**Kick-off: handheld electric rotor-stator homogenizer with a bench stand**

Biology and food laboratories break up tissue, cells and emulsions in small tubes, some by hand, some with the tool held for them. They want one drive for both. We plan 3,000 a year, at a works cost of at most 140 euros.

**Samples**
- 1 to 5 mL, in tubes down to 9 mm bore. The probe must reach 45 mm down such a tube.
- At least 6 m/s at the rotor's rim, adjustable down to a third of top speed.
- Everything the sample wets must stand water, 70% ethanol and steam at 121 °C for 15 minutes. It must come off with no more than one hand tool.

**Drive**
- 230 V, 50 Hz, two-pin plug without earth; IEC 61010-1 for safety, IEC 61326-1 for interference.
- Ten minutes' running at a stretch, in rooms from 4 to 30 °C. It is wiped, never rinsed.
- At most 0.8 kg without its cord, and 60 mm across where the hand closes.

**Stand**
- The feet must fit the 270 x 340 mm floor of the usual spill tray.
- The probe's tip must be adjustable from the bench to 200 mm above it.
- The upright must also take the laboratories' bossheads for 12 mm rod.
- The drive goes between hand and stand without tools.
- Stand and drive together weigh at most 2.5 kg, since they are carried to the cold room.
- At any setting, it must not tip on a 10 degree slope, or when someone leans on the drive with 20 N. A tube pushing sideways on the tip with 3 N must not shift it.

# The design

**Speed inside a 9 mm tube**

The tube bore sets the probe, and the probe sets the speed. A 7 mm probe in a 9 mm bore leaves 25 mm² around it for liquid to return; a 5 mm probe leaves 44 mm². I take 5 mm. With a 0.5 mm wall the stator's bore is 4 mm, and a 0.15 mm shear gap leaves a 3.7 mm rotor tip. To reach 6 m/s it must turn at 6 / (π x 0.0037) = 516 rev/s, or 31,000 rpm. I choose 35,000 rpm, which gives 6.8 m/s.

An induction motor on 50 Hz turns at 3,000 rpm at most, so it would need gearing of more than ten to one. A brushless motor reaches the speed but needs an inverter, which the cost aim doesn't favour. A series motor on the mains gets there directly, and I can buy it as a set: 160 W, a 43 mm field, a thermal cut-out and an insulated armature. Even without losses its torque is only 160 / 3,665 = 0.044 N·m, so the shafts are sized for stiffness and handling.

**Keeping a thin rotor off its stator**

The rotor shaft is 3.175 mm in diameter and stands 68 mm out of its collet. As a plain cantilever it resonates near 28,000 rpm, inside the working range. It therefore needs a bearing close to the tip. I use a loose PTFE sleeve, wetted and cooled by the sample. Its total play lets the rotor move 0.055 mm off centre, against the 0.15 mm gap.

The stator must also be true to the spindle. If the moulded housing located both, its shrinkage and its seam could use up much of the gap. So one brass nose bush holds two 10 x 19 x 5 mm bearings and carries the stator's thread, face and register. Bore, face and register are cut in one chucking, and the register has 0.03 mm of play. Both bearing rings are pressed in, so I order C3 clearance. The third bearing, behind the commutator, sits in a rubber cup, because three bearings in a line never quite agree. The cup also insulates it.

The spindle presses on to the armature's stub. A brass collet with four jaws grips the rotor, closed by an M8 x 0.75 nut. Drag on the rotor tightens that nut. A spring-loaded button pushes a 3 mm hardened pin into the spindle, so one 10 mm spanner is enough.

A rotor held captive in its stator would come off by hand as a single probe. It would need a second bearing and a coupling in every probe, so I accept the spanner. Shaft, tip, adapter and tube are 316L, turned or cut from tube. The sleeve is PTFE, and so is a small bush higher up that flings off liquid creeping toward the collet.

**A live motor in a wet hand**

Without an earth, the housing has to be insulation. I mould it in flame-retardant PA6-GF30, as two halves split lengthwise. A one-piece barrel would have to be loaded from its end, with every lead already soldered. In halves, the whole works can be wired on the bench and lowered into ribs. At 3,000 a year the moulds are justified. They ask for even walls (2.4 mm over most of the barrel), 0.6 degrees of draft, and vents that open along the pull. Five tapping screws close the halves, inside nested bosses that shroud them from live parts. TPE grips are moulded over the head, 1.3 mm thick, and over the nose, 1.1 mm thick.

The commutator ends 8 mm short of the rear bearing. A 40 mm fan draws air in at the head, past board and brushes, through the field and out low on the barrel. The speed board fires a slim solid-state relay earlier or later in each half-wave; two keys set the speed and a two-digit display shows it. That relay costs more than a bare triac, so it is a place to save later. I buy the bearings, brushes, rocker switch, display, key switches, knobs and screws.

**A stand that is light but doesn't tip**

A steel plate the size of the tray, even 4 mm thick, weighs 27 x 34 x 0.4 x 7.85 g = 2.9 kg, which is over the limit for everything. I use an H of aluminium bar instead: two 15 mm square legs, 300 mm long, and a 210 x 50 x 15 mm cross plate. Together they weigh about 0.8 kg and leave 210 mm clear between the legs for a tube rack. Sawn bar also needs no casting tools, which serves the cost.

The post is 12 mm stainless rod, 350 mm long. A drilled block slides on it and carries an 80 mm arm with a clamp ring. The arm can swing right round the post, so I keep it short: a 180 mm arm would hang the drive 230 mm out, 110 mm outside the feet when swung to the side. With the 80 mm arm drawn out until its end is flush with the block, the drive hangs 130 mm from the post. The feet reach 120 mm to the sides and to the back, and 180 mm forward. Leaning on the drive's outer edge then puts 20 N x 156 mm + 6.6 N x 130 mm, plus the arm and ring, on the post: about 4.1 N·m. If the 7.8 mm neck at its foot took all of that alone, it would see 88 MPa; the arm's 6.2 mm neck, 62 mm from the drive's axis, would see about 94 MPa. 304 yields at about 205 MPa, but the tension from screwing the rods in comes on top and has to be worked out.

Each block knob, turned with 0.8 N·m, presses on its rod with about 800 / (0.2 x 6) = 670 N. At a friction of 0.15 on both sides, that holds 1.2 N·m of twist. A 3 N push on the tip at full reach makes 0.4 N·m about the post, and 3 N x 118 mm = 0.35 N·m about the arm.

The ring has a 2 mm ledge that carries the drive's shoulder, so the drive can't fall through while the knob is loose. The air outlets begin at the ring's top edge.

**Putting it together**

Bearings and spindle go into the nose bush first. The armature passes through the field and takes the fan, rear bearing, spindle unit and cup. Brush holders, board, switch and cord are soldered on, and the whole is laid into the right shell with the lock. The cord is clamped and the left shell screwed on. Brushes, caps and hanging bail follow, then collet, nut, rotor and stator. Legs, post, block, arm and ring make up the stand, and the drive drops in last.

**Check against the brief**

- Tubes: met. The probe is 5 mm across and 50 mm long below its adapter. 1 mL in a 9 mm bore stands about 16 mm high, which wets the foot of the sleeve. Smaller samples may leave it dry. In a 120 mm long tube the probe reaches only about halfway, so such a tube must be well filled.
- Rim speed: met by design, 6.8 m/s at rated speed. Turning down to a third: to be tested. I expect 8,000 rpm, but the firing control is untried.
- Wetted pieces: met in material, all 316L or PTFE. PTFE creeps, so the upper bush's press grip after repeated steam is to be tested. One hand tool: met, the spanner.
- Supply: met for the 230 V motor and its two-core cord. The plug isn't in the model yet: a moulded Europlug must be added, with two pins, no earth, 2.5 A for the motor's 0.7 A.
- Safety and interference standards: missed as drawn, and to be tested once mended. The motor has no chokes at its brushes. Phase-fired like this it will hardly pass, so two chokes and a mains capacitor must be added, and room found for them. The rocker is a functional switch, so the user must unplug to isolate.
- Ten minutes' running, 4 to 30 °C: to be tested. A dropping resistor sits behind the plus key. I estimate 76 °C at key and panel in 40 °C air, provided the controller draws no more than 2.2 mA. IEC 61010-1 allows a plastic key 70 °C. That is missed, so a dropping capacitor must replace the resistor; room for it on the board has to be found.
- Wiping only: not shown. The housing is IP20, and nothing in it is sealed, so whether a wet cloth drips through the air slots on to live parts has to be tested.
- Drive mass: to be tested, estimated at 0.67 kg. Width in the hand: met, 52.5 mm over the finger bands and at most about 57 mm, over the ribs beside the switch.
- Feet: met, 240 x 300 mm.
- Tip height: met, 0 to 234 mm with the block fully on the post.
- Bossheads: met, 12 mm post. Hand to stand without tools: met, one knob.
- Total mass: to be tested, 2.03 kg without the cord, which leaves 0.47 kg for it, the clamp and the other changes.
- Sideways push: met where the block grips post and arm, by the friction sum above, if both rods are screwed in tighter than 0.4 N·m. The ring's grip on the drive is to be tested. Not shown for the bare feet: they need a friction of at least 3 / 19.9 = 0.15 to stay put, and more where the push also twists the stand, so the clamp described below must hold this push too.
- Tipping: met on the slope, and for a lean straight down, whichever way the arm is swung. The worst is full reach to the side. There 20 N on the drive's outer edge works 36 mm outside the feet and makes 0.7 N·m, against 1.4 N·m from the weight. On the slope, with the drive fully raised, the weight falls about 85 mm from the post, and the feet reach 120 mm. Missed for a lean sideways: high on the fully raised drive, about 5 N tips it, and about 3 N with the arm swung to that side. Against the lean, a clamp that reaches over the tray's rim must hold the cross plate to the bench; its reach from a free edge, its grip, the post's neck and the block's grip have to be worked out for 20 N, and its mass shares the cord's 0.47 kg. Even with the foot held, a sideways push at the drive's top, 167 mm above the arm, turns the arm in the block at 1.2 / 0.167 = 7 N.
- Cost: not costed; pieces and assembly have to be priced against the 140 euros before release. The bought brush motor and the bar-stock base serve it.

Two hazards remain. Nothing stops a user pressing the spindle lock while the motor runs. And the rotor must never run without its stator, or dry, because only the wet sleeve restrains its resonance. The adapter, once seated, must therefore bar the lock button and close a switch in the speed board's live lead; room for both in the nose has to be worked out. Whenever power returns, the control waits for a key; otherwise the motor would start dry in the user's hand as the adapter seats. Dry running stays open, since instructions alone don't prevent it: the control must stop the motor when its current shows that there is no liquid, and how surely it can tell has to be worked out.

The model that follows doesn't have these changes yet. All of them hold up its release, the chokes because of interference and the rest because someone could be hurt.

design.py (build123d, millimetres) builds the pieces and their assembly, and ends with product, the parts list, where each made piece names the folder of its shop programs. Its other words: bodies: what moves as one, the first standing still; joins: how the copies of a body hold; joints: a tree, each at 0 in the pose drawn; after: joints that move first; stops: copies that meet at the end of a range; couples: gears, screws, belts and cables; followers: pushed along until they touch; springs: their two ends; cables: drawn only; order: each copy with the way it comes from, and how far; show: about six seconds of the product at work; along: threaded on before the wire is fixed; yearly: how many are made in a year; spec: the ratings, loads, sizes and flows of such a product; turn: leaves its place by turning; harnesses: wires and cables with their ends, holds and runs, cut to length. Part 1 of 3:

FILE: design.py
"""Handheld rotor-stator homogenizer, 230 V, 160 W, 35,000 rpm, on an H stand."""
import math
from functools import cache

from build123d import *


UP = (Align.CENTER, Align.CENTER, Align.MIN)
DOWN = (Align.CENTER, Align.CENTER, Align.MAX)
CUT, KEEP = Mode.SUBTRACT, Mode.INTERSECT

# Base: the post stands on the origin
BAR, LEG_L, HEEL, TOE_L, TOE_H = 15, 300, 120, 25, 8
PLATE_L, PLATE_W = 210, 50
BOLT_D, BOLT_L, BOLT_PITCH, BOLT_HOLE, BOLT_DEPTH = 6, 20, 30, 6.6, 14
BOLT_SINK_D, BOLT_SINK = 11, 6.5
ROD_D, ROD_BORE, ROD_CHAMFER = 12, 12.1, 1  # laboratory rod 12
POST_L, POST_M, POST_STUD = 350, 10, 14  # M10 foot of a laboratory rod
ARM_L, ARM_M, ARM_STUD = 80, 8, 12  # short, so that the stand stays up with the arm swung any way
RELIEF = {19: (16.4, 3), 10: (7.8, 3), 8: (6.2, 2.65)}  # thread reliefs: diameter, width
SOCKET, SOCKET_DEPTH, SOCKET_DRILL, SOCKET_DRILLED = 5.1, 5, 5, 7  # post and arm are drawn tight with the leg screws' 5 mm key

# Head: the block's frame lies on the post, level with the arm
HEAD_Z, HEAD_SWING = 236, 8.5
BLOCK_L, BLOCK_W, ARM_X = 50, 25, -24
RING_D, RING_BORE, RING_H, RING_Y = 62, 52.3, 15, -111
LEDGE_BORE, LEDGE_H = 49, 2  # the drive's shoulder rests on this ledge, with the air outlets above the ring
TAIL_L, TAIL_WIDE, TAIL_THIN, SLIT, TAIL_R = 62, 18, 10, 3, 3.5
RING_ARM_X, RING_KNOB_Y, RING_KNOB_DEPTH = -10.5, 41.5, 13.5
KNOB_D, KNOB_H, KNOB_HUB, KNOB_HUB_H, KNOB_M = 31, 17, 13, 8, 6
BLOCK_STUD, RING_STUD = 12, 20

# Housing: z = 0 is the nose's shoulder, the panel faces -y, the halves part on x = 0
DRIVE_DROP, DRIVE_TURN = 27, 6.5
BARREL_R, WALL, GRIP, HEAD_WALL, DRAFT, SHUT_OFF, OUT = 26, 2.4, 1.3, 3.2, 0.6, 3.5, 30
SHOULDER_R, SHOULDER_Z = LEDGE_BORE / 2 - 0.3, DRIVE_DROP - RING_H / 2 + LEDGE_H
LIP, LIP_H, LIP_PLAY, LIP_Z = 0.9, 2, 0.1, 25.5  # the right half laps into the left along the seam
NOSE_R, NOSE_SLOPE, NOSE_GRIP_Z, BARREL_Z, BARREL_TOP = 14, 20, 15, 23, 92
NOSE_GROOVE, NOSE_GROOVE_DEPTH = [(-6, 9), (6, 10.5), (6, 12), (-3, 10.8)], 0.4
HEAD_ROWS = [  # z, half width, front, back, y of the widest line, fullness of the front, slope of the wall
    (88, 26.4, 26.4, 26.4, 0, 2, 0), (96, 26.4, 26.4, 26.4, 0, 2, 0), (104, 26.4, 26.3, 26.4, 0, 2, 0), (112, 26.4, 26.2, 26.4, 0, 2, 0),
    (120, 26.4, 26, 26.4, 0, 2.05, 0), (136, 26.2, 25.3, 26.4, 0, 2.2, 0), (150, 25.8, 24.4, 26.4, 0, 2.3, 0), (160, 25.5, 23.5, 26.4, 0, 2.4, 0),
    (167, 25.3, 22.9, 26.4, 0, 2.45, 3), (171, 25.1, 22.6, 26.2, 0, 2.5, 10), (175, 24.3, 22.2, 25.2, 0, 2.55, 17),
    (181, 22.5, 21.5, 22, -1, 2.6, 20), (187, 20.2, 20.8, 17.4, -2.8, 2.6, 20), (195, 17, 19.9, 11, -5.6, 2.6, 20)]
ROOF_Z, ROOF_RISE, ROOF_SPAN, ROOF_SWEEP, ROOF_EDGE = 191.5, 26, 27.7, 120, 1.6  # the arch over the head; its radius from side to side, and of its edge
CROWN_R, CROWN_Z, TOP_Z = 14, 192.5, 194.5
GRIP_EDGE = [(-OUT, 92), (-23, 93.5), (-18, 95.5), (-11, 99.5), (16, 114.5), (OUT, 120)]
GRIP_GROOVE = 2.2  # runs round the barrel under the grip's edge
BAIL_BED = [(-OUT, 180.7), (-17.8, 180.7), (-17.2, 184.2), (-7.3, 188.7), (-2, 188.7), (-0.6, 185.6), (-15, 179.3), (-17.6, 145), (-17.6, 130), (-OUT, 130)]
BAIL_BED_TIP, BAIL_BED_CORNER, BAIL_BED_R = 133.8, (20.5, 142.4), 2
VENT_FRAME = [(-9, 166), (-1.5, 170), (5.5, 137.5), (-12, 126.5)]
LOUVRE_Z, LOUVRE_PITCH, LOUVRE_H, LOUVRE_SLIT, LOUVRE_ANGLE, LOUVRES = 136.5, 6, 3.6, 1.8, 31, 6
RIB_FRAME = [(-13.5, 114), (6, 124.5), (7.5, 117.5), (-13.5, 105.5)]
RIB_POCKETS, RIB_POCKET_Z, RIB_ANGLE = (-10, -5.3, -0.6, 4.1), 117.2, 29
LABEL_BED, LABEL_DEPTH = [(-11.7, 90.5), (11.5, 102), (11.5, 71), (4.5, 58), (-12.6, 50.5)], 1.1  # outlines of the floors
OUTLET_BED, OUTLET_DEPTH = [(-12.2, 42.5), (5.5, 51), (9, 50), (9, 33.5), (-11.7, 33.5)], 1.8
BED_CORNER = 0.8
BED_WALL, BED_BACK_X, BED_BACK_SLOPE = 1.9, 18, 15  # the wall steps inward behind both beds
OUTLETS, OUTLET_W, OUTLET_Z, OUTLET_TOP, OUTLET_ANGLE = (-9.8, -4.6, 0.6, 5.8), 3, 34.2, 46.6, 22
BANDS, BAND_H, BAND_RISE, BAND_R, BAND_TILT, BAND_ARC = (50.5, 62, 73.5), 7.5, 0.5, 22.7, 12, 50
SCREWS_Y, SCREWS_Z, CROWN_SCREW = 16.5, (26.5, 129), (12, 172)
SCREWS = [(y, z) for y in (-SCREWS_Y, SCREWS_Y) for z in SCREWS_Z] + [CROWN_SCREW]
SCREW_D, SCREW_L, SCREW_SEAT, PILOT, SCREW_HOLE, SCREW_WELL = 2.9, 16, 5.5, 2.1, 3.5, 6.2
BOSS_D, PILOT_DEPTH, RIB, PINCH = 6, 15.5, 1.4, 0.04
SPIGOT_D, SPIGOT_H = 5.8, 3  # the bosses nest and shroud the screws from live parts
SPIGOT_FIT, SPIGOT_PLAY = 0.2, 0.7  # the pair at the nose lines the halves up; the others leave room for shrinkage

# Nose bush: it carries the spindle's two bearings and centres the stator on them
NOSE_M, NOSE_L, NOSE_BORE = 19, 12.5, 12  # M19 x 2 rotary-tool nose
REGISTER_D, REGISTER_L, REGISTER_PLAY = 19.2, 2.5, 0.03
NOSE_BEARING_D, NOSE_BEARING_RING, BEARING_W, NOSE_BEARINGS_Z = 19, 12.9, 5, (2, 18)  # 6800
NOSE_SEAT = NOSE_BEARING_D - 0.01
NOSE_NECK, NOSE_HEX, NOSE_HEX_Z, NOSE_RECESS, NOSE_TOP = 21.6, 22, (3.5, 21.3), 17, NOSE_BEARINGS_Z[1] + BEARING_W

# Motor and rear bearing
SHAFT_D, STUB_D, STUB_L = 8, 7, 13.5
REAR_D, REAR_RING, REAR_BORE, REAR_Z = 16, 8.5, 5, 118  # 625
CUP_BORE, CUP_WALL, CUP_ROOM, CUP_SQUEEZE, CUP_RIB, CUP_RIB_Y = REAR_D - 0.4, 1, 0.8, 0.1, 3.6, 11
FIELD_D, FIELD_FLATS, FIELD_BORE, FIELD_Z, STACK, COIL_HEAD = 43, 36, 25, 57, 30, 8
COMMUTATOR_D, COMMUTATOR_L, CUT_OUT = 14, 9, (5.4, 13.5, 2.4)
FAN_D, FAN_BORE, FAN_Z, FAN_H, FAN_BLADES = 40, SHAFT_D - 0.03, 38, 9, 11
BRUSH_Z, BRUSH_W, BRUSH_L, BRUSH_SPRING, BRUSH_DISC = 105.5, 4, 9, 7, 0.6
BRUSH_Y = math.sqrt(COMMUTATOR_D**2 - BRUSH_W**2) / 2 + 0.02
HOLDER_W, HOLDER_Y, HOLDER_BORE, HOLDER_M, HOLDER_THREAD, HOLDER_RELIEF = 10, 8.5, 4.1, 9, 5, 2
HOLDER_END = BRUSH_Y + BRUSH_L + BRUSH_SPRING
HOLDER_GROOVE_Y, HOLDER_GROOVE_W, HOLDER_GROOVE_D, HOLDER_RIB_Y = 9.5, 1.6, 8.5, 16.2
TAG_Y, TAG_M, TAG_SCREW_L, TAG_RING, TAG_T, TAG_W, TAG_EYE = 13.6, 2, 3, 4.2, 0.3, 2.2, 7.9
LEADS_X, LEADS_SLOT = 13.5, 2.6

# Brush caps
CAP_D, CAP_DEPTH, CAP_TOP, CAP_RING_D, CAP_RING_Y = 12.6, 4.5, 3.6, 17, 26.9

# Spindle lock
LOCK_Z, LOCK_BOSS_D, LOCK_BOSS_Y, LOCK_TRAVEL = 11, 14, 20, 2.5
BUTTON_D, BUTTON_H, BUTTON_FLANGE_D, BUTTON_FLANGE, BUTTON_Y = 8.6, 7, 10.6, 1, 15
BUTTON_FLAT = 4.7  # the gate lies on this flat of the flange, clear of the shells
LOCK_PIN_D, LOCK_PIN_L, LOCK_PIN_Y, LOCK_GUIDE = 3, 14, 6.6, 3.1
LOCK_SPRING_D, LOCK_SPRING_WIRE, LOCK_SPRING_L, LOCK_SPRING_FREE = 6, 0.5, 6.5, 10

# Spindle and collet
SPINDLE_D, SPINDLE_Z, SPINDLE_BORE, SPINDLE_M, SPINDLE_THREAD, SPINDLE_RELIEF, LOCK_HOLE = 10, -17, 4.97, 8, 10, 1.5, 3.3
SPINDLE_SHANK, SPINDLE_COLLAR, SPINDLE_DEPTH, STUB_BORE = 9.8, 12, 14.5, STUB_D - 0.02
COLLET_D, COLLET_BORE, COLLET_HEAD, COLLET_NOSE, COLLET_MOUTH, COLLET_L, COLLET_DEPTH = 4.9, 3.2, 6.4, 4.4, 6, 18, 15
COLLET_BACK, COLLET_FRONT, COLLET_LAND, COLLET_SLIT, COLLET_SLIT_L = 15, 30, 2.5, 0.5, 11
NUT_D, NUT_L, NUT_FLATS, NUT_FLAT_L, NUT_THREAD, NUT_BORE, NUT_HOLE, NUT_LIP = 11, 14.5, 10, 5, 10, 7.2, 5.5, 1.8

# Probe
ADAPTER_D, ADAPTER_L, ADAPTER_CONE, ADAPTER_TIP = 21.5, 41, 13.5, 5.6
ADAPTER_THREAD, ADAPTER_BORE, ADAPTER_DEPTH, FUNNEL = 16, 16, 19, 30
TUBE_D, TUBE_BORE, TUBE_FREE, TUBE_SEAT, TUBE_PLAY = 5, 4, 50, 10, 0.02
TUBE_SLOT_W, TUBE_SLOT_L = 0.8, 5
TUBE_HOLE, TUBE_HOLES = 1.5, (17, 44)  # wetting hole and overflow on the far side
ROTOR_D, ROTOR_L, JOURNAL_D, JOURNAL_L, ROTOR_M, ROTOR_STUD, ROTOR_RELIEF = 25.4 / 8, 68.5, 2.5, 6.2, 2, 4.5, 1.3  # 1/8 inch collet shank
TIP_D, TIP_L, TIP_CUP, TIP_CUP_L, TIP_SLOT = 3.7, 8.5, 2.4, 3.5, 1.2
SLEEVE_D, SLEEVE_BORE, SLEEVE_L = 3.94, 2.55, 6
UPPER_D, UPPER_BORE, UPPER_L, UPPER_Z = 4.9, 3.1, 4, -27.8  # upper bush: it turns clear of the funnel and flings creeping liquid off the shaft
LEAD_IN, LEAD_IN_L = 0.3, 0.6  # on tip, sleeve and upper bush

# Panel, board and switch
PANEL_W, PANEL_TOP, PANEL_CORNER, PANEL_TIP, PANEL_WALL, PANEL_PLAY, FRAME = 27.4, 178, 146.5, 140.3, 2, 0.15, 2.5
WINDOW_W, WINDOW_H, WINDOW_Z = 16, 10.5, 153.3
PANE_T, PANE_LAP, PANE_Y = 1, 1.2, 19.7  # keeps fingers and splashes from the live display
KEY_D, KEY_H, KEY_X, KEY_Z, KEY_Y, KEY_TILT = 8.6, 4.8, 6.7, 168.5, 17.5, 8
TACT_W, TACT_BODY, TACT_H, TACT_STEM, KEY_TRAVEL, KEY_FLANGE = 6, 3.5, 9.5, 3.5, 0.25, 0.7
BOARD_W, BOARD_T, BOARD_Y, BOARD_Z = 37, 1.6, 9.4, (126.5, 175)
RACKS_Z, RACK_X, RACK_SLOT_X, TONGUE = (150, 171), 15.6, 17.6, 1.2
LCD_W, LCD_H, LCD_T, LCD_LIFT, LCD_PINS, LCD_PITCH, LCD_ROW, LCD_HOLE = 20, 13, 2.8, 5, 8, 2, 7.5, 0.9
LCD_PAD_W, LCD_PAD_L = 3, 12  # a pad under each end of the glass sets its height
WIRE_HOLE, WIRE_Z = 1.5, 137.5
WIRE_PADS = {"J1": (-12.3, WIRE_Z), "J2": (5.1, WIRE_Z), "J3": (-6.5, WIRE_Z), "J4": (11.5, 131.5)}  # live, neutral and the motor's two leads
RELAY_HOLE, RELAY_HOLES = 1.3, [(10.1, WIRE_Z + z) for z in (0, 5, 21.25, 25)]  # slim relay 28 x 5: terminals 14, 11, A1, A2
SWITCH_Z, SWITCH_Y, SWITCH_CUT, SWITCH_RIM, SWITCH_WALL = 152, CAP_RING_Y, (13.7, 8.5), (15, 10.5), 1.8
SWITCH_DEPTH, SWITCH_TAB, SWITCH_TABS, SWITCH_TILT = 10.5, 6, (0, 5), 11
SWITCH_PIVOT, SWITCH_FLOOR, TAB_T, TAB_W = 0.75, -9.5, 0.8, 2.8
ROCKER_STEM_D, ROCKER_STEM_L, ROCKER_PLAY, PLUNGER_D, PLUNGER_L = 3.3, 6.9, 0.1, 2, 2
ROCKER_SPRING_WIRE, ROCKER_SPRING_FREE, ROCKER_SPRING_RATE = 0.3, 5, 2.4  # N/mm; 7 active coils
BLADE_Z, BLADE_H, BLADE_W, BLADE_T, BLADE_BEAD, BLADE_ARM_W = -8.8, 3.6, 4, 0.4, 1.4, 2
CRADLE, BLADE_REST_H, CONTACT_X, CONTACT_D, CONTACT_H = (1.2, 5.2, 1), 2, 3.7, 1.4, 0.3
FENCE_GAP, FENCE_T, FENCE_H = 13, 1.8, 5.2  # a rib on each side stands over the rocker

# Cord entry and bail
CORD_D, GUARD_D, GUARD_TIP, GUARD_L, GUARD_COLLAR, GUARD_NECK = 5.6, 13.6, 10.2, 33.5, 15.5, 11
GUARD_SLOTS, GUARD_SLOT_Z, GUARD_PITCH, GUARD_SLOT_H, GUARD_SLOT_DEPTH, GUARD_SPINE = 8, 9.5, 2.8, 1.5, 1.4, 2.2
CLAMP_Z, CLAMP_PITCH, CLAMP_T, CLAMP_GRIP = 180.5, 13, 5, 4.8
BAIL_D, BAIL_R, BAIL_PIVOT, BAIL_END = 1.8, 2.7, (-6.3, 186), 14  # depth of the ends
BAIL_MOUTH, BAIL_MOUTH_X = 3, 18
BAIL_PATH = [(BAIL_END, *BAIL_PIVOT), (22, *BAIL_PIVOT), (18.8, -16.7, 181), (18.3, -19.1, 143.3),
             (9.5, -24.1, 139.6), (0, -25.4, 135.6)]


def tan(degrees):
    return math.tan(math.radians(degrees))


SPINDLE_CONE = (COLLET_MOUTH - SPINDLE_BORE) / 2 / tan(COLLET_BACK)
SPINDLE_L, SPINDLE_LOCK = FAN_Z - SPINDLE_Z, LOCK_Z - SPINDLE_Z
COLLAR_ENDS = (NOSE_BEARINGS_Z[0] + BEARING_W - SPINDLE_Z, NOSE_BEARINGS_Z[1] - SPINDLE_Z)
CUP_H = BEARING_W + CUP_ROOM + CUP_WALL
COLLET_FRONT_L = (COLLET_HEAD - COLLET_NOSE) / 2 / tan(COLLET_FRONT)
COLLET_HEAD_L = COLLET_FRONT_L + COLLET_LAND + (COLLET_HEAD - COLLET_D) / 2 / tan(COLLET_BACK)
NUT_CONE = (NUT_BORE - NUT_HOLE) / 2 / tan(COLLET_FRONT)
PANEL_BACK = BOARD_Y + BOARD_T + 0.05
BAIL_CORNERS = BAIL_PATH + [(-x, y, z) for x, y, z in BAIL_PATH[-2::-1]]
LCD_HOLES = [((k - (LCD_PINS - 1) / 2) * LCD_PITCH, WINDOW_Z - LCD_ROW) for k in range(LCD_PINS)]
BOARD_EDGE = [(BOARD_W / 2, BOARD_Z[0]), (BOARD_W / 2, RACKS_Z[0] - 1), (RACK_SLOT_X - 0.2, RACKS_Z[0] - 1), (RACK_SLOT_X - 0.2, RACKS_Z[0] + 1),
              (BOARD_W / 2, RACKS_Z[0] + 1), (BOARD_W / 2, RACKS_Z[1] - 8), (RACK_SLOT_X - 0.2, RACKS_Z[1] - 4), (RACK_SLOT_X - 0.2, BOARD_Z[1])]
BOARD_OUTLINE = BOARD_EDGE + [(-x, z) for x, z in BOARD_EDGE[::-1]]
BLADE_TILT = math.degrees(math.asin((SWITCH_PIVOT - BLADE_Z) / BLADE_H * math.sin(math.radians(SWITCH_TILT)))) - SWITCH_TILT
PLUNGER_REACH = BLADE_H * math.sin(math.radians(BLADE_TILT)) / math.sin(math.radians(SWITCH_TILT)) - BLADE_BEAD / 2
ROCKER_SPRING_L = PLUNGER_REACH - PLUNGER_L


def turned(outline):
    """A solid of revolution about z from (r, z) corners."""
    with BuildPart() as solid:
        with BuildSketch(Plane.XZ):
            Polygon(*[(-r, z) for r, z in outline], align=None)
        revolve(axis=Axis.Z)
    return solid.part


def pulled(outline, x0=-1, x1=OUT, draft=0):
    """A prism along the mould's pull from (y, z) corners at x0; it narrows toward x1 by the draft."""
    with BuildPart() as solid:
        with BuildSketch(Plane.YZ.offset(x0)):
            Polygon(*outline, align=None)
        extrude(amount=abs(x1 - x0), dir=(x1 - x0, 0, 0), taper=draft)
    return solid.part


def oblong(y0, y1, z0, z1, more=0):
    y0, y1 = sorted((y0, y1))
    return [(y0 - more, z0 - more), (y1 + more, z0 - more), (y1 + more, z1 + more), (y0 - more, z1 + more)]


def rib(y0, y1, z0, z1, edge=0):
    """A drafted rib from the shell's wall to its free edge at x = edge."""
    return pulled(oblong(y0, y1, z0, z1, (OUT - edge) * tan(DRAFT)), OUT, edge - (edge == 0), DRAFT)


def post(y, z, d, x0, x1):
    """A drafted round along the pull, d across at x0 and wider toward x1."""
    with BuildPart() as solid:
        with Locations(Plane(origin=(x0, y, z), z_dir=(x1 - x0, 0, 0))):
            Cone(d / 2, d / 2 + abs(x1 - x0) * tan(DRAFT), abs(x1 - x0), align=UP)
    return solid.part


def across(z, d, y0, y1):
    """A round along y that lies on the seam."""
    with BuildPart() as solid:
        with Locations(Plane(origin=(0, y0, z), x_dir=(-1, 0, 0), z_dir=(0, y1 - y0, 0))):
            Cylinder(d / 2, abs(y1 - y0), align=UP)
    return solid.part


# ---- Stand

def make_leg(side):
    with BuildPart() as leg:
        with BuildSketch(Plane.YZ):
            toe = HEEL - LEG_L
            Polygon((toe, 0), (HEEL, 0), (HEEL, BAR), (toe + TOE_L, BAR), (toe, TOE_H), align=None)
        extrude(amount=BAR / 2, both=True)
        with Locations(Plane(origin=(side * BAR / 2, 0, BAR / 2), x_dir=(0, 1, 0), z_dir=(side, 0, 0))):
            with GridLocations(BOLT_PITCH, 0, 2, 1):
                CounterBoreHole(BOLT_HOLE / 2, BOLT_SINK_D / 2, BOLT_SINK)
    return leg.part


def make_right_leg():
    return make_leg(1)


def make_left_leg():
    return make_leg(-1)


def make_cross_plate():
    with BuildPart() as plate:
        Box(PLATE_L, PLATE_W, BAR, align=UP)
        Hole(POST_M / 2)
        for side in (-1, 1):
            with Locations(Plane(origin=(side * PLATE_L / 2, 0, BAR / 2), x_dir=(0, 1, 0), z_dir=(side, 0, 0))):
                with GridLocations(BOLT_PITCH, 0, 2, 1):
                    Hole(BOLT_D / 2, BOLT_DEPTH)
    return plate.part


def make_rod(length, thread, stud, key_end):
    r, c, (neck, width) = ROD_D / 2, ROD_CHAMFER, RELIEF[thread]
    with BuildPart() as rod:
        add(turned([(0, -stud), (thread / 2 - c, -stud), (thread / 2, c - stud), (thread / 2, -width), (neck / 2, -width),
                    (neck / 2, 0), (r, 0), (r, length - c), (r - c, length), (0, length)]))
        with BuildSketch(Plane.XY.offset(key_end)):
            RegularPolygon(SOCKET / 2, 6, major_radius=False)
        extrude(amount=SOCKET_DEPTH, both=True, mode=CUT)
        with Locations((0, 0, key_end)):
            Cylinder(SOCKET_DRILL / 2, 2 * SOCKET_DRILLED, mode=CUT)
    return rod.part


def make_post():
    return make_rod(POST_L, POST_M, POST_STUD, -POST_STUD)


def make_arm():
    return make_rod(ARM_L, ARM_M, ARM_STUD, ARM_L)


def make_cross_block():
    with BuildPart() as block:
        with Locations((ARM_X / 2, 0, 0)):
            Box(BLOCK_L, BLOCK_W, BLOCK_W)
        Hole(ROD_BORE / 2)
        with Locations(Pos(ARM_X, 0, 0) * Rot(90, 0, 0)):
            Hole(ROD_BORE / 2)
        with Locations(Rot(0, 90, 0), Pos(ARM_X, 0, 0) * Rot(0, -90, 0)):
            Cylinder(KNOB_M / 2, BLOCK_W, align=UP, mode=CUT)
    return block.part


def make_ring():
    with BuildPart() as ring:
        with BuildSketch() as outline:
            Circle(RING_D / 2)
            with Locations((-TAIL_WIDE, 0)):
                Rectangle(TAIL_WIDE + TAIL_THIN, TAIL_L, align=Align.MIN)
            fillet([v for v in outline.vertices() if 1 < v.Y < TAIL_L - 1], TAIL_R)
            Circle(LEDGE_BORE / 2, mode=CUT)
            Rectangle(SLIT, TAIL_L, align=(Align.CENTER, Align.MIN), mode=CUT)
        extrude(amount=RING_H / 2, both=True)
        with Locations((0, 0, RING_H / 2)):
            Hole(RING_BORE / 2, RING_H - LEDGE_H)
        with Locations(Pos(0, RING_KNOB_Y, 0) * Rot(0, 90, 0)):
            Cylinder(BOLT_HOLE / 2, TAIL_THIN, align=UP, mode=CUT)
            Cylinder(KNOB_M / 2, RING_KNOB_DEPTH, align=DOWN, mode=CUT)
        with Locations(Pos(RING_ARM_X, TAIL_L, 0) * Rot(-90, 0, 0)):
            Hole(ARM_M / 2, ARM_STUD + 1.5)
    return ring.part


def make_knob():
    with BuildPart() as knob:
        with BuildSketch(Plane.XY.offset(KNOB_HUB_H)) as star:
            Circle(KNOB_D / 2)
            with PolarLocations(KNOB_D * 0.6, 7):
                Circle(KNOB_D * 0.18, mode=CUT)
            fillet(star.vertices(), 2)
        extrude(amount=KNOB_H - KNOB_HUB_H)
        with Locations((0, 0, KNOB_H - 1.5 * KNOB_D)):
            Sphere(1.5 * KNOB_D, rotation=(90, 0, 0), mode=KEEP)
        fillet(knob.faces().sort_by(Axis.Z)[-1].edges(), 1)
        Cylinder(KNOB_HUB / 2, KNOB_HUB_H, align=UP)
        Cylinder(KNOB_M / 2, KNOB_HUB_H, align=UP, mode=CUT)
    return knob.part


def make_knob_stud(length):
    r = KNOB_M / 2
    return turned([(0, -length), (r - 0.6, -length), (r, 0.6 - length), (r, KNOB_HUB_H), (0, KNOB_HUB_H)])


# ---- Housing

@cache
def head(inset):
    """The head's skin, inset by so much."""
    sections = []
    for z, wide, front, back, mid, full, slope in HEAD_ROWS:
        side, down = inset * math.cos(math.radians(slope)), inset * math.sin(math.radians(slope))
        points = []
        for k in range(24):
            c, s = -math.cos(k * math.pi / 12), math.sin(k * math.pi / 12)
            n, deep = (full, front + mid) if s < 0 else (2, back - mid)
            r = (abs(c) ** n + abs(s) ** n) ** (-1 / n)
            points.append(((wide - side) * r * c, mid + (deep - side) * r * s, z - down))
        sections.append(Wire([Edge.make_spline(points, periodic=True, parameters=list(range(25)))]))
    r, top = CROWN_R - inset, TOP_Z - inset
    with BuildPart() as skin:
        add(Solid.make_loft(sections))
        with BuildSketch(Plane.XY.offset(ROOF_Z - ROOF_SWEEP)):  # the roof
            with Locations((ROOF_SWEEP - ROOF_RISE, 0)):
                Rectangle(2 * OUT, 4 * OUT, align=(Align.MIN, Align.CENTER))
                Ellipse(ROOF_RISE - inset, ROOF_SPAN - inset, mode=CUT)
        revolve(axis=Axis((0, 0, ROOF_Z - ROOF_SWEEP), (0, 1, 0)), mode=CUT)
        if inset < ROOF_EDGE:
            fillet(skin.faces().sort_by(SortBy.AREA)[-1].edges().filter_by_position(Axis.Z, PANEL_TOP, TOP_Z), ROOF_EDGE - inset)
        with BuildSketch(Plane.XZ) as crown:
            Polygon((0, 183), (-r, 183), (0.7 - r, CROWN_Z - inset + 0.6), (-GUARD_COLLAR / 2, top), (0, top + 0.2), align=None)
            fillet(crown.vertices().sort_by(Axis.X)[1], 1.5)
        revolve(axis=Axis.Z)
    return skin.part


def barrel(inset, top):
    """The nose cone and the round barrel, inset by so much."""
    r = lambda z: NOSE_R + z * tan(NOSE_SLOPE) - inset
    with BuildPart() as skin:
        with BuildSketch(Plane.XZ) as outline:
            Polygon((0, inset - 0.3), (-r(inset), inset + 0.15), (-r(NOSE_GRIP_Z), NOSE_GRIP_Z + inset / 2),
                    (inset - BARREL_R, BARREL_Z - 2 + inset), (inset - BARREL_R, top - 1), (1 + inset - BARREL_R, top), (0, top), align=None)
            fillet(outline.vertices().filter_by_position(Axis.Y, NOSE_GRIP_Z + 3, BARREL_Z + inset), 5 - inset)
        revolve(axis=Axis.Z)
    return skin.part


def shield(more, draft=0):
    """The panel's outline, grown by so much, as a prism from the front."""
    w, slope = PANEL_W / 2 + more, (PANEL_CORNER - PANEL_TIP) / (PANEL_W / 2)
    tip = PANEL_TIP - more * math.hypot(1, slope)
    with BuildPart() as solid:
        with BuildSketch(Plane.XZ.offset(PANEL_BACK)) as outline:
            Polygon((0, tip), (w, tip + w * slope), (w, PANEL_TOP + more), (0, PANEL_TOP + more + 0.18),
                    (-w, PANEL_TOP + more), (-w, tip + w * slope), align=None)
            fillet([v for v in outline.vertices() if abs(v.X) > 1], 2.5)
        extrude(amount=OUT, taper=draft)
    return solid.part


def louvre(k, height):
    """One slanted band across the inlet's frame."""
    z, t = LOUVRE_Z + k * LOUVRE_PITCH, tan(LOUVRE_ANGLE)
    return [(y, z + y * t + h) for y, h in ((-15, -height / 2), (8, -height / 2), (8, height / 2), (-15, height / 2))]


def inlet(height, count, rim):
    """Louvres inside the inlet's frame."""
    with BuildSketch() as bands:
        for k in count:
            Polygon(*louvre(k, height), align=None)
        offset(Polygon(*VENT_FRAME, align=None, mode=Mode.PRIVATE), -rim, kind=Kind.INTERSECTION, mode=KEEP)
    return bands.sketch


def islands(shrink=0):
    """The frames that stand through the grip, in (y, z)."""
    with BuildSketch() as frames:
        for outline in (VENT_FRAME, RIB_FRAME):
            Polygon(*outline, align=None)
        fillet(frames.vertices(), 1)
        if shrink:
            offset(amount=-shrink)
    return frames.sketch


def bed(outline, depth):
    """A field to sink into the barrel's side, with a rim that slopes at 45 degrees."""
    rim = depth + 0.3
    with BuildPart() as field:
        with BuildSketch(Plane.YZ) as plan:
            Polygon(*outline, align=None)
            fillet(plan.vertices(), BED_CORNER)
            offset(amount=rim)
        extrude(amount=OUT, dir=(1, 0, 0))
        add(axial(2 * (BARREL_R - depth), 0, TOP_Z), mode=KEEP)
        floor = field.faces().sort_by(Axis.X)[-1]
        thicken(floor, rim + 1, mode=Mode.REPLACE)
        chamfer(field.faces().sort_by_distance(floor.center())[0].edges(), rim)
    return field.part


def finger_band(z):
    """A raised band across the front, which climbs toward the side and runs out into the barrel."""
    y, h = -BARREL_R - BAND_RISE, BAND_H / 2
    with BuildPart() as band:
        with BuildSketch(Plane.YZ):
            Polygon((y + 2, z - h), (y + 0.8, z - h), (y, z - h + 1.2), (y, z + h - 1.2), (y + 0.8, z + h), (y + 2, z + h + 1), align=None)
        revolve(axis=Axis((0, y + BAND_R, z + BAND_R * tan(BAND_TILT)), (0, -tan(BAND_TILT), 1)), revolution_arc=BAND_ARC)
    return band.part


@cache
def bail_bed():
    """The field round the panel that the grip leaves free: the bail folds into it."""
    x, z = BAIL_BED_CORNER
    with BuildPart() as field:
        with BuildSketch(Plane.XZ) as outline:
            Polygon((0, BAIL_BED_TIP), (x, z), (x, WINDOW_Z), (OUT, KEY_Z), (OUT, TOP_Z), (-1, TOP_Z), (-1, BAIL_BED_TIP), align=None)
            fillet(outline.vertices().sort_by_distance((x, z, 0))[0], 2 * BAIL_BED_R)
        extrude(amount=OUT)
        with BuildSketch(Plane.YZ.offset(-1)) as side:
            Polygon(*BAIL_BED, align=None)
            fillet(side.vertices().sort_by(Axis.Y)[-4:], BAIL_BED_R)
        extrude(amount=OUT, dir=(1, 0, 0), mode=KEEP)
    return field.part


@cache
def bare_outside():
    """One half of the housing as a solid, without its screw wells and air slots."""
    with BuildPart() as frames:  # the vents' frames, the panel's frame
        with BuildSketch(Plane.YZ):
            add(islands())
            add(inlet(LOUVRE_H, range(LOUVRES), 1.6), mode=CUT)
            for y in RIB_POCKETS:
                z, rise = RIB_POCKET_Z + y * tan(RIB_ANGLE), 1.3 * tan(RIB_ANGLE)
                Polygon((y - 1.3, z - 2.3 - rise), (y + 1.3, z - 2.3 + rise), (y + 1.3, z + 2.3 + rise), (y - 1.3, z + 2.3 - rise), align=None, mode=CUT)
        extrude(amount=OUT)
        add(shield(FRAME))
        add(head(-0.2), mode=KEEP)
    with BuildPart() as half:
        add(barrel(0, 125))
        add([pulled([*((y, z - GRIP_GROOVE) for y, z in GRIP_EDGE), (OUT, 130), (-OUT, 130)], -OUT), nose_skin()], mode=CUT)
        add(turned([(SHOULDER_R, 0), (OUT, 0), (OUT, SHOULDER_Z + 0.18), (SHOULDER_R, SHOULDER_Z)]), mode=CUT)  # shoulder for the ring
        add([lock_boss(), *map(finger_band, BANDS)])
        add([head(GRIP), frames.part, across(BRUSH_Z, CAP_RING_D, -CAP_RING_Y, CAP_RING_Y), switch_pad(),
             turned([(0, CROWN_Z - 4), (GUARD_COLLAR / 2, CROWN_Z - 4), (GUARD_COLLAR / 2, TOP_Z + 0.1), (0, TOP_Z + 0.3)])])
        add([bed(LABEL_BED, LABEL_DEPTH), bed(OUTLET_BED, OUTLET_DEPTH)], mode=CUT)
        add(post(*BAIL_PIVOT, BAIL_D + 0.1, BAIL_END - 0.2, OUT) + post(*BAIL_PIVOT, BAIL_MOUTH, BAIL_MOUTH_X, OUT), mode=CUT)
        Box(OUT, 2 * OUT, 500, align=(Align.MIN, Align.CENTER, Align.CENTER), mode=KEEP)
    return half.part


@cache
def vents():
    """The slots of the air inlet and outlet, as prisms through the wall."""
    with BuildPart() as slots:
        with BuildSketch(Plane.YZ.offset(BARREL_R - 7)):
            add(inlet(LOUVRE_SLIT, range(1, LOUVRES - 1), 2.2))
            for y in OUTLETS:
                top, rise = OUTLET_TOP + y * tan(OUTLET_ANGLE), OUTLET_W / 2 * tan(OUTLET_ANGLE)
                Polygon((y - OUTLET_W / 2, OUTLET_Z), (y + OUTLET_W / 2, OUTLET_Z), (y + OUTLET_W / 2, top + rise), (y - OUTLET_W / 2, top - rise), align=None)
        extrude(amount=OUT / 3, taper=-DRAFT)
    return slots.part


def lock_boss():
    with BuildPart() as boss:
        add(across(LOCK_Z, LOCK_BOSS_D, 0, -LOCK_BOSS_Y))
        fillet(boss.edges().sort_by(Axis.Y)[0], 1)
    return boss.part


def switch_pad(more=0):
    h, w = SWITCH_RIM[0] / 2 + 1.5 + more, FENCE_GAP / 2 + FENCE_T + more
    return pulled(oblong(15, SWITCH_Y + FENCE_H + more, SWITCH_Z - h, SWITCH_Z + h), -1, w, SHUT_OFF)


def nose_skin(lap=0):
    """All that lies outside the bed of the nose's grip."""
    r, top = NOSE_R - 1.1 - lap, NOSE_GRIP_Z - 1
    return turned([(r - tan(NOSE_SLOPE), -1), (OUT, -1), (OUT, top + 0.4), (r + top * tan(NOSE_SLOPE), top)])


@cache
def outside(side):
    with BuildPart() as half:
        add(bare_outside())
        if side < 0:
            add([post(y, z, SCREW_WELL + 2, 5, OUT) & head(-0.2) for y, z in SCREWS if z > BRUSH_Z])
            add([post(y, z, SCREW_WELL, SCREW_SEAT, OUT) + post(y, z, SCREW_HOLE, -1, SCREW_SEAT + 1) for y, z in SCREWS], mode=CUT)
    return half.part


def axial(d, z0, z1):
    """A round along the drive's axis."""
    return turned([(0, z0), (d / 2, z0), (d / 2, z1), (0, z1)])


def hexagon(flats, z0, z1):
    """A prism about the drive's axis, with a flat toward the lock."""
    with BuildPart() as solid:
        with BuildSketch(Plane.XY.offset(z0)):
            RegularPolygon(flats / 2, 6, major_radius=False)
        extrude(amount=z1 - z0)
    return solid.part


def seam(more):
    """The room's outline on the seam, grown into the wall by so much, in (y, z)."""
    with BuildPart():
        add(barrel(WALL - more, BARREL_TOP) + head(HEAD_WALL - more))
        outline = section(section_by=Plane.YZ)
    return Plane.YZ.to_local_coords(outline)


def seam_band(inner, outer, x0, x1, gaps):
    """A strip of the wall along the seam, between two depths from its inside."""
    edges = seam(outer), seam(inner)
    with BuildPart() as band:
        with BuildSketch(Plane.YZ.offset(x0)):
            add(edges[0])
            add(edges[1], mode=CUT)
            for gap in gaps:
                Polygon(*gap, align=None, mode=CUT)
        extrude(amount=x1 - x0, dir=(1, 0, 0))
    return band.part


@cache
def laps():
    """What crosses the seam from the right half: the lip, broken at each opening, and a spigot round each screw."""
    gaps = [oblong(-OUT, OUT, 0, LIP_Z), oblong(-OUT, OUT, BRUSH_Z, BRUSH_Z, CAP_D / 2 + 0.4), oblong(-OUT, 0, PANEL_TIP, PANEL_TOP, 0.5),
            oblong(0, OUT, SWITCH_Z, SWITCH_Z, SWITCH_CUT[0] / 2 + 1.2), oblong(0, 0, TOP_Z, TOP_Z, GUARD_NECK / 2 + 0.4)]
    spigots = [post(y, z, SPIGOT_D, -SPIGOT_H, 0) - pilot(y, z) for y, z in SCREWS]
    return [*seam_band(0.05, LIP, -LIP_H, 0, gaps).solids(), *spigots]


def pilot(y, z):
    return post(y, z, PILOT, PILOT_DEPTH, -SPIGOT_H - 1)


@cache
def room(side):
    """The room inside one half, less its ribs and bosses, with their seats and the openings on the seam."""
    # the nose bush: gripped at both necks, kept from turning by its hexagon; the upper rib shuts the nose off and stops the bearing
    r, recess = NOSE_NECK / 2 - PINCH, NOSE_RECESS / 2
    ribs = [rib(-OUT, OUT, 1, NOSE_HEX_Z[0] + 2.5), rib(-OUT, OUT, NOSE_TOP - RIB, NOSE_TOP + RIB)]
    seats = [turned([(0, -1), (r, -1), (r, NOSE_TOP), (recess, NOSE_TOP + 0.08), (recess, OUT), (0, OUT)]), hexagon(NOSE_HEX + 0.1, NOSE_HEX_Z[0], LOCK_Z)]
    for outline, depth in ((LABEL_BED, LABEL_DEPTH), (OUTLET_BED, OUTLET_DEPTH)):  # the backs of the beds
        ribs += [pulled(outline, BED_BACK_X, BARREL_R, -BED_BACK_SLOPE) - axial(2 * (BARREL_R - depth - BED_WALL), 0, TOP_Z)]
    # the rear bearing's cup: a broad seat, and a stop above it
    z = REAR_Z + BEARING_W / 2
    ribs += [rib(-CUP_RIB_Y, TAG_Y + 3 if side > 0 else CUP_RIB_Y, z - CUP_RIB / 2, z + CUP_RIB / 2),
             rib(-REAR_D / 2 + 1, REAR_D / 2 - 1, REAR_Z + CUP_H + 0.3, REAR_Z + CUP_H + 0.3 + RIB)]
    seats += [axial(REAR_D + 2 * (CUP_WALL - CUP_SQUEEZE), REAR_Z, REAR_Z + BEARING_W)]
    # the field's cradle, which is also the air baffle, and its end stops
    flat, top = FIELD_FLATS / 2, FIELD_Z + STACK
    ribs += [rib(-OUT, OUT, z, z + RIB) for z in (FIELD_Z + 4, top - 4 - RIB)]
    ribs += [rib(s * (flat - 1.5), s * OUT, z, z + RIB) for z in (FIELD_Z - RIB - 0.25, top + 0.25) for s in (-1, 1)]
    seats += [axial(FIELD_D, FIELD_Z + 1, top - 1) & pulled(oblong(-flat, flat, FIELD_Z, top, 0.14), -1, OUT, DRAFT)]
    for s in (-1, 1):  # brush holders: gripped by a round seat in the groove and by a square one
        w = HOLDER_W / 2
        ribs += [rib(s * y, s * (y + RIB), BRUSH_Z - w - 2, BRUSH_Z + w + 2) for y in (HOLDER_GROOVE_Y + (HOLDER_GROOVE_W - RIB) / 2, HOLDER_RIB_Y)]
        seats += [across(BRUSH_Z, HOLDER_GROOVE_D - 2 * PINCH, s * 9, s * 13), across(BRUSH_Z, CAP_D + 0.4, s * 18.5, s * OUT),
                  pulled(oblong(s * 14, s * 19, BRUSH_Z - w, BRUSH_Z + w, 0.03), -1, w - PINCH, DRAFT)]
    seats += [across(LOCK_Z, BUTTON_D + 0.4, -10, -OUT), across(LOCK_Z, BUTTON_FLANGE_D + 0.4, -10, -BUTTON_Y - BUTTON_FLANGE)]  # spindle lock
    for z in RACKS_Z:  # racks for the board and the panel
        ribs += [rib(-OUT, 2 - BOARD_Y, z - RIB / 2, z + RIB / 2, RACK_X)]
        seats += [pulled(oblong(0.15 - BOARD_Y, -PANEL_BACK - TONGUE - 0.15, z - 2, z + 2), 10, RACK_SLOT_X, DRAFT)]
    y, z = BAIL_PIVOT  # blind sockets keep the bail from the live parts
    ribs += [rib(y - 2.2, y + 2.2, z - 3.5, TOP_Z, BAIL_END - 1.8)]
    h, w = SWITCH_CUT[0] / 2, SWITCH_CUT[1] / 2
    seats += [shield(PANEL_PLAY), axial(GUARD_NECK, CROWN_Z - 6, 200), pulled(oblong(15, OUT, SWITCH_Z - h, SWITCH_Z + h, 0.05), -1, w, DRAFT),
              pulled(oblong(16, SWITCH_Y - SWITCH_WALL, SWITCH_Z - h - 1, SWITCH_Z + h + 1), -1, w + 0.8, DRAFT),
              pulled(oblong(SWITCH_Y, 2 * OUT, SWITCH_Z - 2 * h, SWITCH_Z + 2 * h, 0.07), -1, FENCE_GAP / 2, DRAFT)]
    if side > 0:  # screw bosses, the cord's saddle, and a slot that holds the field's leads
        clamp = [(s * CLAMP_PITCH / 2, CLAMP_Z) for s in (-1, 1)]
        ribs += [post(y, z, BOSS_D, -1, OUT) for y, z in SCREWS + clamp] + [rib(-CLAMP_PITCH / 2, CLAMP_PITCH / 2, CLAMP_Z - 0.9, CLAMP_Z + 0.9)]
        seats += [pilot(y, z) for y, z in SCREWS + clamp] + [axial(CLAMP_GRIP, CLAMP_Z - 4, CLAMP_Z + 4)]
        seats += [pulled(oblong(TAG_Y, TAG_Y, REAR_Z + 1, REAR_Z + BEARING_W - 1, LEADS_SLOT / 2), -1, LEADS_X + LEADS_SLOT / 2, DRAFT)]
    else:  # screw bosses with sockets for the spigots, and the rebate for the lip
        ribs += [post(y, z, SCREW_WELL + 2.6, -1, OUT) for y, z in SCREWS]
        seats += [post(y, z, SPIGOT_D + (SPIGOT_FIT if z == SCREWS_Z[0] else SPIGOT_PLAY), SPIGOT_H, -2) for y, z in SCREWS]
        seats += [seam_band(-2 * LIP_PLAY, LIP + LIP_PLAY, -0.5, LIP_H + 2 * LIP_PLAY, [oblong(-OUT, OUT, 0, LIP_Z - 0.3)])]
    with BuildPart() as room:
        add(barrel(WALL, BARREL_TOP) + head(HEAD_WALL))
        add(ribs, mode=CUT)
        add(seats)
    return room.part


def handed(shape, side):
    return shape if side > 0 else shape.mirror(Plane.YZ)


def make_shell(side):
    with BuildPart() as shell:
        add(outside(side))
        add(room(side), mode=CUT)
        add(vents(), mode=CUT)
        if side > 0:
            add(laps())
    return handed(shell.part, side)


def make_right_shell():
    return make_shell(1)


def make_left_shell():
    return make_shell(-1)


def make_nose_bush():
    bore, m, register, neck, seat, recess = (d / 2 for d in (NOSE_BORE, NOSE_M, REGISTER_D - REGISTER_PLAY, NOSE_NECK, NOSE_SEAT, NOSE_RECESS))
    (root, width), (low, high), floor = RELIEF[NOSE_M], NOSE_HEX_Z, NOSE_BEARINGS_Z[0]
    with BuildPart() as bush:
        add(turned([(bore, -NOSE_L), (root / 2, -NOSE_L), (m, m - root / 2 - NOSE_L), (m, -REGISTER_L - width), (root / 2, -REGISTER_L - width),
                    (root / 2, -REGISTER_L), (register, -REGISTER_L), (register, 0), (neck, 0), (neck, low), (OUT, low), (OUT, high), (neck, high),
                    (neck, NOSE_TOP), (seat, NOSE_TOP), (seat, floor), (recess, floor), (recess, floor - 0.5), (bore, floor - 0.5)]))
        add(hexagon(NOSE_HEX, -OUT, OUT), mode=KEEP)
        add(across(LOCK_Z, LOCK_GUIDE, 0, -OUT), mode=CUT)
    return bush.part


def grip_cover(side, lap=0):
    """The head's full form over the area that the grip covers; lap lets it run on into the frames."""
    with BuildPart() as cover:
        with BuildSketch(Plane.YZ):
            Polygon(*GRIP_EDGE, (OUT, 200), (-OUT, 200), align=None)
            add(islands(lap), mode=CUT)
        extrude(amount=OUT)
        add(head(0), mode=KEEP)
        if side < 0:
            add([post(y, z, SCREW_WELL + 2 - 2 * lap, 5, OUT) for y, z in SCREWS if z > BRUSH_Z], mode=CUT)
        add([bail_bed(), across(BRUSH_Z, CAP_RING_D - 2 * lap, -OUT, OUT), switch_pad(-lap),
             axial(GUARD_COLLAR - 2 * lap, CROWN_Z - 4, 200)], mode=CUT)
    return cover.part


def make_head_grip(side):
    with BuildPart() as grip:
        add(grip_cover(side))
        add(head(GRIP), mode=CUT)
    return handed(grip.part, side)


def nose_cover(lap=0):
    """The nose's full form over the area that the grip covers; lap lets it run on into the shell."""
    with BuildPart() as cover:
        add(barrel(0, 30))
        add(nose_skin(lap), mode=KEEP)
        add(pulled(NOSE_GROOVE) - barrel(NOSE_GROOVE_DEPTH, 30), mode=CUT)
        Box(OUT, 2 * OUT, 2 * OUT, align=(Align.MIN, Align.CENTER, Align.CENTER), mode=KEEP)
    return cover.part


def make_nose_grip(side):
    with BuildPart() as grip:
        add(nose_cover())
        add(lock_boss(), mode=CUT)
    return handed(grip.part, side)

@cache
def panel_outside():
    with BuildPart() as panel:
        add(shield(0, DRAFT))
        add(head(0), mode=KEEP)
        with BuildSketch(Plane.XZ.offset(PANEL_BACK)):  # tongues, held in the shells' racks
            with Locations([(0, z) for z in RACKS_Z]):
                Rectangle(2 * RACK_SLOT_X - 0.4, 5)
        extrude(amount=TONGUE)
        with BuildSketch(Plane.XZ.offset(PANEL_BACK + 4)):
            with Locations((0, WINDOW_Z)):
                RectangleRounded(WINDOW_W - 0.2, WINDOW_H - 0.2, 1)
            with Locations((-KEY_X, KEY_Z), (KEY_X, KEY_Z)):
                Circle(KEY_D / 2 + 0.2)
        extrude(amount=12, taper=-DRAFT, mode=CUT)
    return panel.part


@cache
def panel_room():
    with BuildPart() as hollow:
        add(head(PANEL_WALL))
        with BuildSketch(Plane.XZ.offset(PANEL_BACK - 1)):  # side walls that stand on the board
            with Locations([(s * (PANEL_W / 2 + 3), sum(RACKS_Z) / 2) for s in (-1, 1)]):
                Rectangle(6 + 2 * TONGUE, RACKS_Z[1] - RACKS_Z[0] + 5.4)
        extrude(amount=15, taper=-SHUT_OFF, mode=CUT)
        with BuildSketch(Plane.XZ.offset(PANE_Y + PANE_T)):  # the window's well
            with Locations((0, WINDOW_Z)):
                RectangleRounded(WINDOW_W + 2 * PANE_LAP, WINDOW_H + 2 * PANE_LAP, 1 + PANE_LAP)
        extrude(amount=6, mode=CUT)
    return hollow.part


def make_panel():
    with BuildPart() as panel:
        add(panel_outside())
        add(panel_room(), mode=CUT)
    return panel.part


def make_pane():
    with BuildPart() as pane:
        with BuildSketch():
            RectangleRounded(WINDOW_W + 2 * PANE_LAP, WINDOW_H + 2 * PANE_LAP, 1 + PANE_LAP)
        extrude(amount=PANE_T)
    return pane.part


def make_key(side):
    with BuildPart() as key:
        Cone(KEY_D / 2, KEY_D / 2 - 0.1, 2 * KEY_H, align=UP)
        face = Plane(Pos(0, 0, KEY_H) * Rot(0, side * KEY_TILT, 0))
        split(bisect_by=face, keep=Keep.BOTTOM)
        fillet(key.faces().sort_by(Axis.Z)[-1].edges(), 0.6)
        with BuildSketch(face):  # minus on the right key, plus on the left
            Rectangle(5, 1)
            if side < 0:
                Rectangle(1, 5)
        extrude(amount=0.3, dir=(0, 0, -1), mode=CUT)
        Cylinder(KEY_D / 2 + KEY_FLANGE, 1.4, align=UP)
        Cylinder(TACT_STEM / 2 - 0.03, BOARD_Y + BOARD_T + TACT_H - KEY_Y, align=UP, mode=CUT)
    return key.part


def make_plus_key():
    return make_key(-1)


def make_minus_key():
    return make_key(1)


def make_board():
    with BuildPart() as board:
        with BuildSketch():
            Polygon(*BOARD_OUTLINE, align=None)
            with Locations(LCD_HOLES):
                Circle(LCD_HOLE / 2, mode=CUT)
            with Locations(*WIRE_PADS.values()):
                Circle(WIRE_HOLE / 2, mode=CUT)
            with Locations(RELAY_HOLES):
                Circle(RELAY_HOLE / 2, mode=CUT)
        extrude(amount=BOARD_T)
    return board.part


def make_display():
    with BuildPart() as glass:
        with Locations((0, WINDOW_Z, LCD_LIFT)):
            Box(LCD_W, LCD_H, LCD_T, align=UP)
        for x, y in LCD_HOLES:
            with Locations((x, y, -BOARD_T - 0.8)):
                Cylinder(0.3, BOARD_T + LCD_LIFT + 2, align=UP)
            with Locations((x, y + 0.5, LCD_LIFT + 0.8)):
                Box(1.2, 2, 0.8)
    return glass.part


def make_display_pad():
    with BuildPart() as pad:
        with BuildSketch():
            RectangleRounded(LCD_PAD_W, LCD_PAD_L, 1)
        extrude(amount=LCD_LIFT)
    return pad.part


def make_tact_body():
    with BuildPart() as body:
        Box(TACT_W, TACT_W, TACT_BODY, align=UP)
        with GridLocations(7.5, 4.5, 2, 2):
            Box(1.5, 0.7, 0.3, align=UP)
        with Locations((0, 0, TACT_BODY)):
            Hole(TACT_STEM / 2 + 0.05, 2 + KEY_TRAVEL)
    return body.part


def make_tact_stem():
    with BuildPart() as stem:
        with Locations((0, 0, TACT_H)):
            Cylinder(TACT_STEM / 2, TACT_H - TACT_BODY + 2, align=DOWN)
    return stem.part


def make_switch_housing():
    l, w = SWITCH_CUT[0] - 0.3, SWITCH_CUT[1] - 0.3
    with BuildPart() as housing:
        Box(*SWITCH_RIM, 1.5, align=UP)
        fillet(housing.edges().filter_by(Axis.Z), 1)
        Box(l, w, SWITCH_DEPTH, align=DOWN)
        with BuildSketch(Plane.XZ):  # snap wedges
            Polygon((l / 2, -SWITCH_WALL - 0.05), (l / 2 + 0.75, -SWITCH_WALL - 0.15), (l / 2, -7), align=None)
            mirror(about=Plane.YZ)
        extrude(amount=2, both=True)
        with Locations((0, 0, SWITCH_FLOOR)):
            Box(l - 2, w - 1.4, 2 * SWITCH_DEPTH, align=UP, mode=CUT)
            Box(*CRADLE, align=UP)  # the middle tab ends in a cradle, with a vee for the blade's feet
        with BuildSketch(Plane.XZ):
            with Locations(Pos(0, BLADE_Z) * Rot(0, 0, 45) * Pos(-BLADE_T / 2, -BLADE_T / 2)):
                RectangleRounded(BLADE_H, BLADE_H, BLADE_T / 2, align=Align.MIN)
        extrude(amount=BLADE_W / 2 + ROCKER_PLAY, both=True, mode=CUT)
        with Locations((CONTACT_X - BLADE_ARM_W / 2, 0, SWITCH_FLOOR)):  # the outer tab is bent over and carries the fixed contact
            Box(SWITCH_TABS[1] - CONTACT_X + (BLADE_ARM_W + TAB_T) / 2, TAB_W, TAB_T, align=(Align.MIN, Align.CENTER, Align.MIN))
        with Locations((CONTACT_X, 0, SWITCH_FLOOR + TAB_T)):
            Cylinder(CONTACT_D / 2, CONTACT_H, align=UP)
        with Locations((-BLADE_REST_H * tan(BLADE_TILT) - BLADE_T / 2 / math.cos(math.radians(BLADE_TILT)), 0, SWITCH_FLOOR)):  # off, the blade leans on this rib
            Box(RIB, BLADE_W, BLADE_Z + BLADE_REST_H - SWITCH_FLOOR, align=(Align.MAX, Align.CENTER, Align.MIN))
        with Locations(Pos(0, 0, SWITCH_PIVOT) * Rot(90, 0, 0)):
            Cylinder(0.65, w - 0.5, mode=CUT)
        with Locations([(x, 0, -SWITCH_DEPTH) for x in SWITCH_TABS]):
            Box(TAB_T, TAB_W, SWITCH_TAB, align=DOWN)
    return housing.part


def make_switch_rocker():
    r = SWITCH_CUT[0] / 2 - 1.4
    with BuildPart() as rocker:
        with BuildSketch(Plane.XZ):
            Circle(r)
            Polygon((0, 1), (r, 1 + r * tan(SWITCH_TILT)), (r, -2), (-r, -2), (-r, 1 + r * tan(SWITCH_TILT)), align=None, mode=KEEP)
        extrude(amount=SWITCH_CUT[1] / 2 - 1, both=True)
        Cylinder(0.6, SWITCH_CUT[1] - 0.9, rotation=(90, 0, 0))
        Cylinder(ROCKER_STEM_D / 2, ROCKER_STEM_L, align=DOWN)  # the stem holds spring and plunger, and forks over the blade's bead
        Cylinder((PLUNGER_D + ROCKER_PLAY) / 2, ROCKER_STEM_L, align=DOWN, mode=CUT)
        with Locations((0, 0, -ROCKER_STEM_L)):
            Box(BLADE_BEAD + ROCKER_PLAY, BLADE_W, 1.5 * BLADE_BEAD, align=UP, mode=CUT)
    return rocker.part


def make_rocker_spring():
    return make_tube(PLUNGER_D, PLUNGER_D - 2 * ROCKER_SPRING_WIRE, ROCKER_SPRING_L)


def make_rocker_plunger():
    with BuildPart() as plunger:
        Cylinder(PLUNGER_D / 2, PLUNGER_L, align=UP)
        chamfer(plunger.edges().sort_by(Axis.Z)[0], 0.2)
    return plunger.part


def make_contact_blade():
    """As it stands when on: it rocks about its two feet, and the arm between them carries the moving contact."""
    arm = SWITCH_FLOOR + TAB_T + 2 * CONTACT_H - BLADE_Z
    root = arm * tan(BLADE_TILT)
    with BuildPart() as blade:
        with BuildSketch(Plane.XZ.rotated((0, BLADE_TILT, 0))):
            SlotCenterPoint((0, BLADE_H / 2), (0, BLADE_H), BLADE_T)
            with Locations((0, BLADE_H)):  # curled edge
                Circle(BLADE_BEAD / 2)
                Circle(BLADE_BEAD / 2 - BLADE_T, mode=CUT)
        extrude(amount=BLADE_W / 2, both=True)
        with Locations((root, 0, arm)):
            Box(BLADE_H, BLADE_ARM_W, BLADE_H, align=DOWN, mode=CUT)
            Box(CONTACT_X + BLADE_ARM_W / 2 - root, BLADE_ARM_W, BLADE_T, align=(Align.MIN, Align.CENTER, Align.MIN))
        with Locations((CONTACT_X, 0, arm)):
            Cylinder(CONTACT_D / 2, CONTACT_H, align=DOWN)
    return blade.part
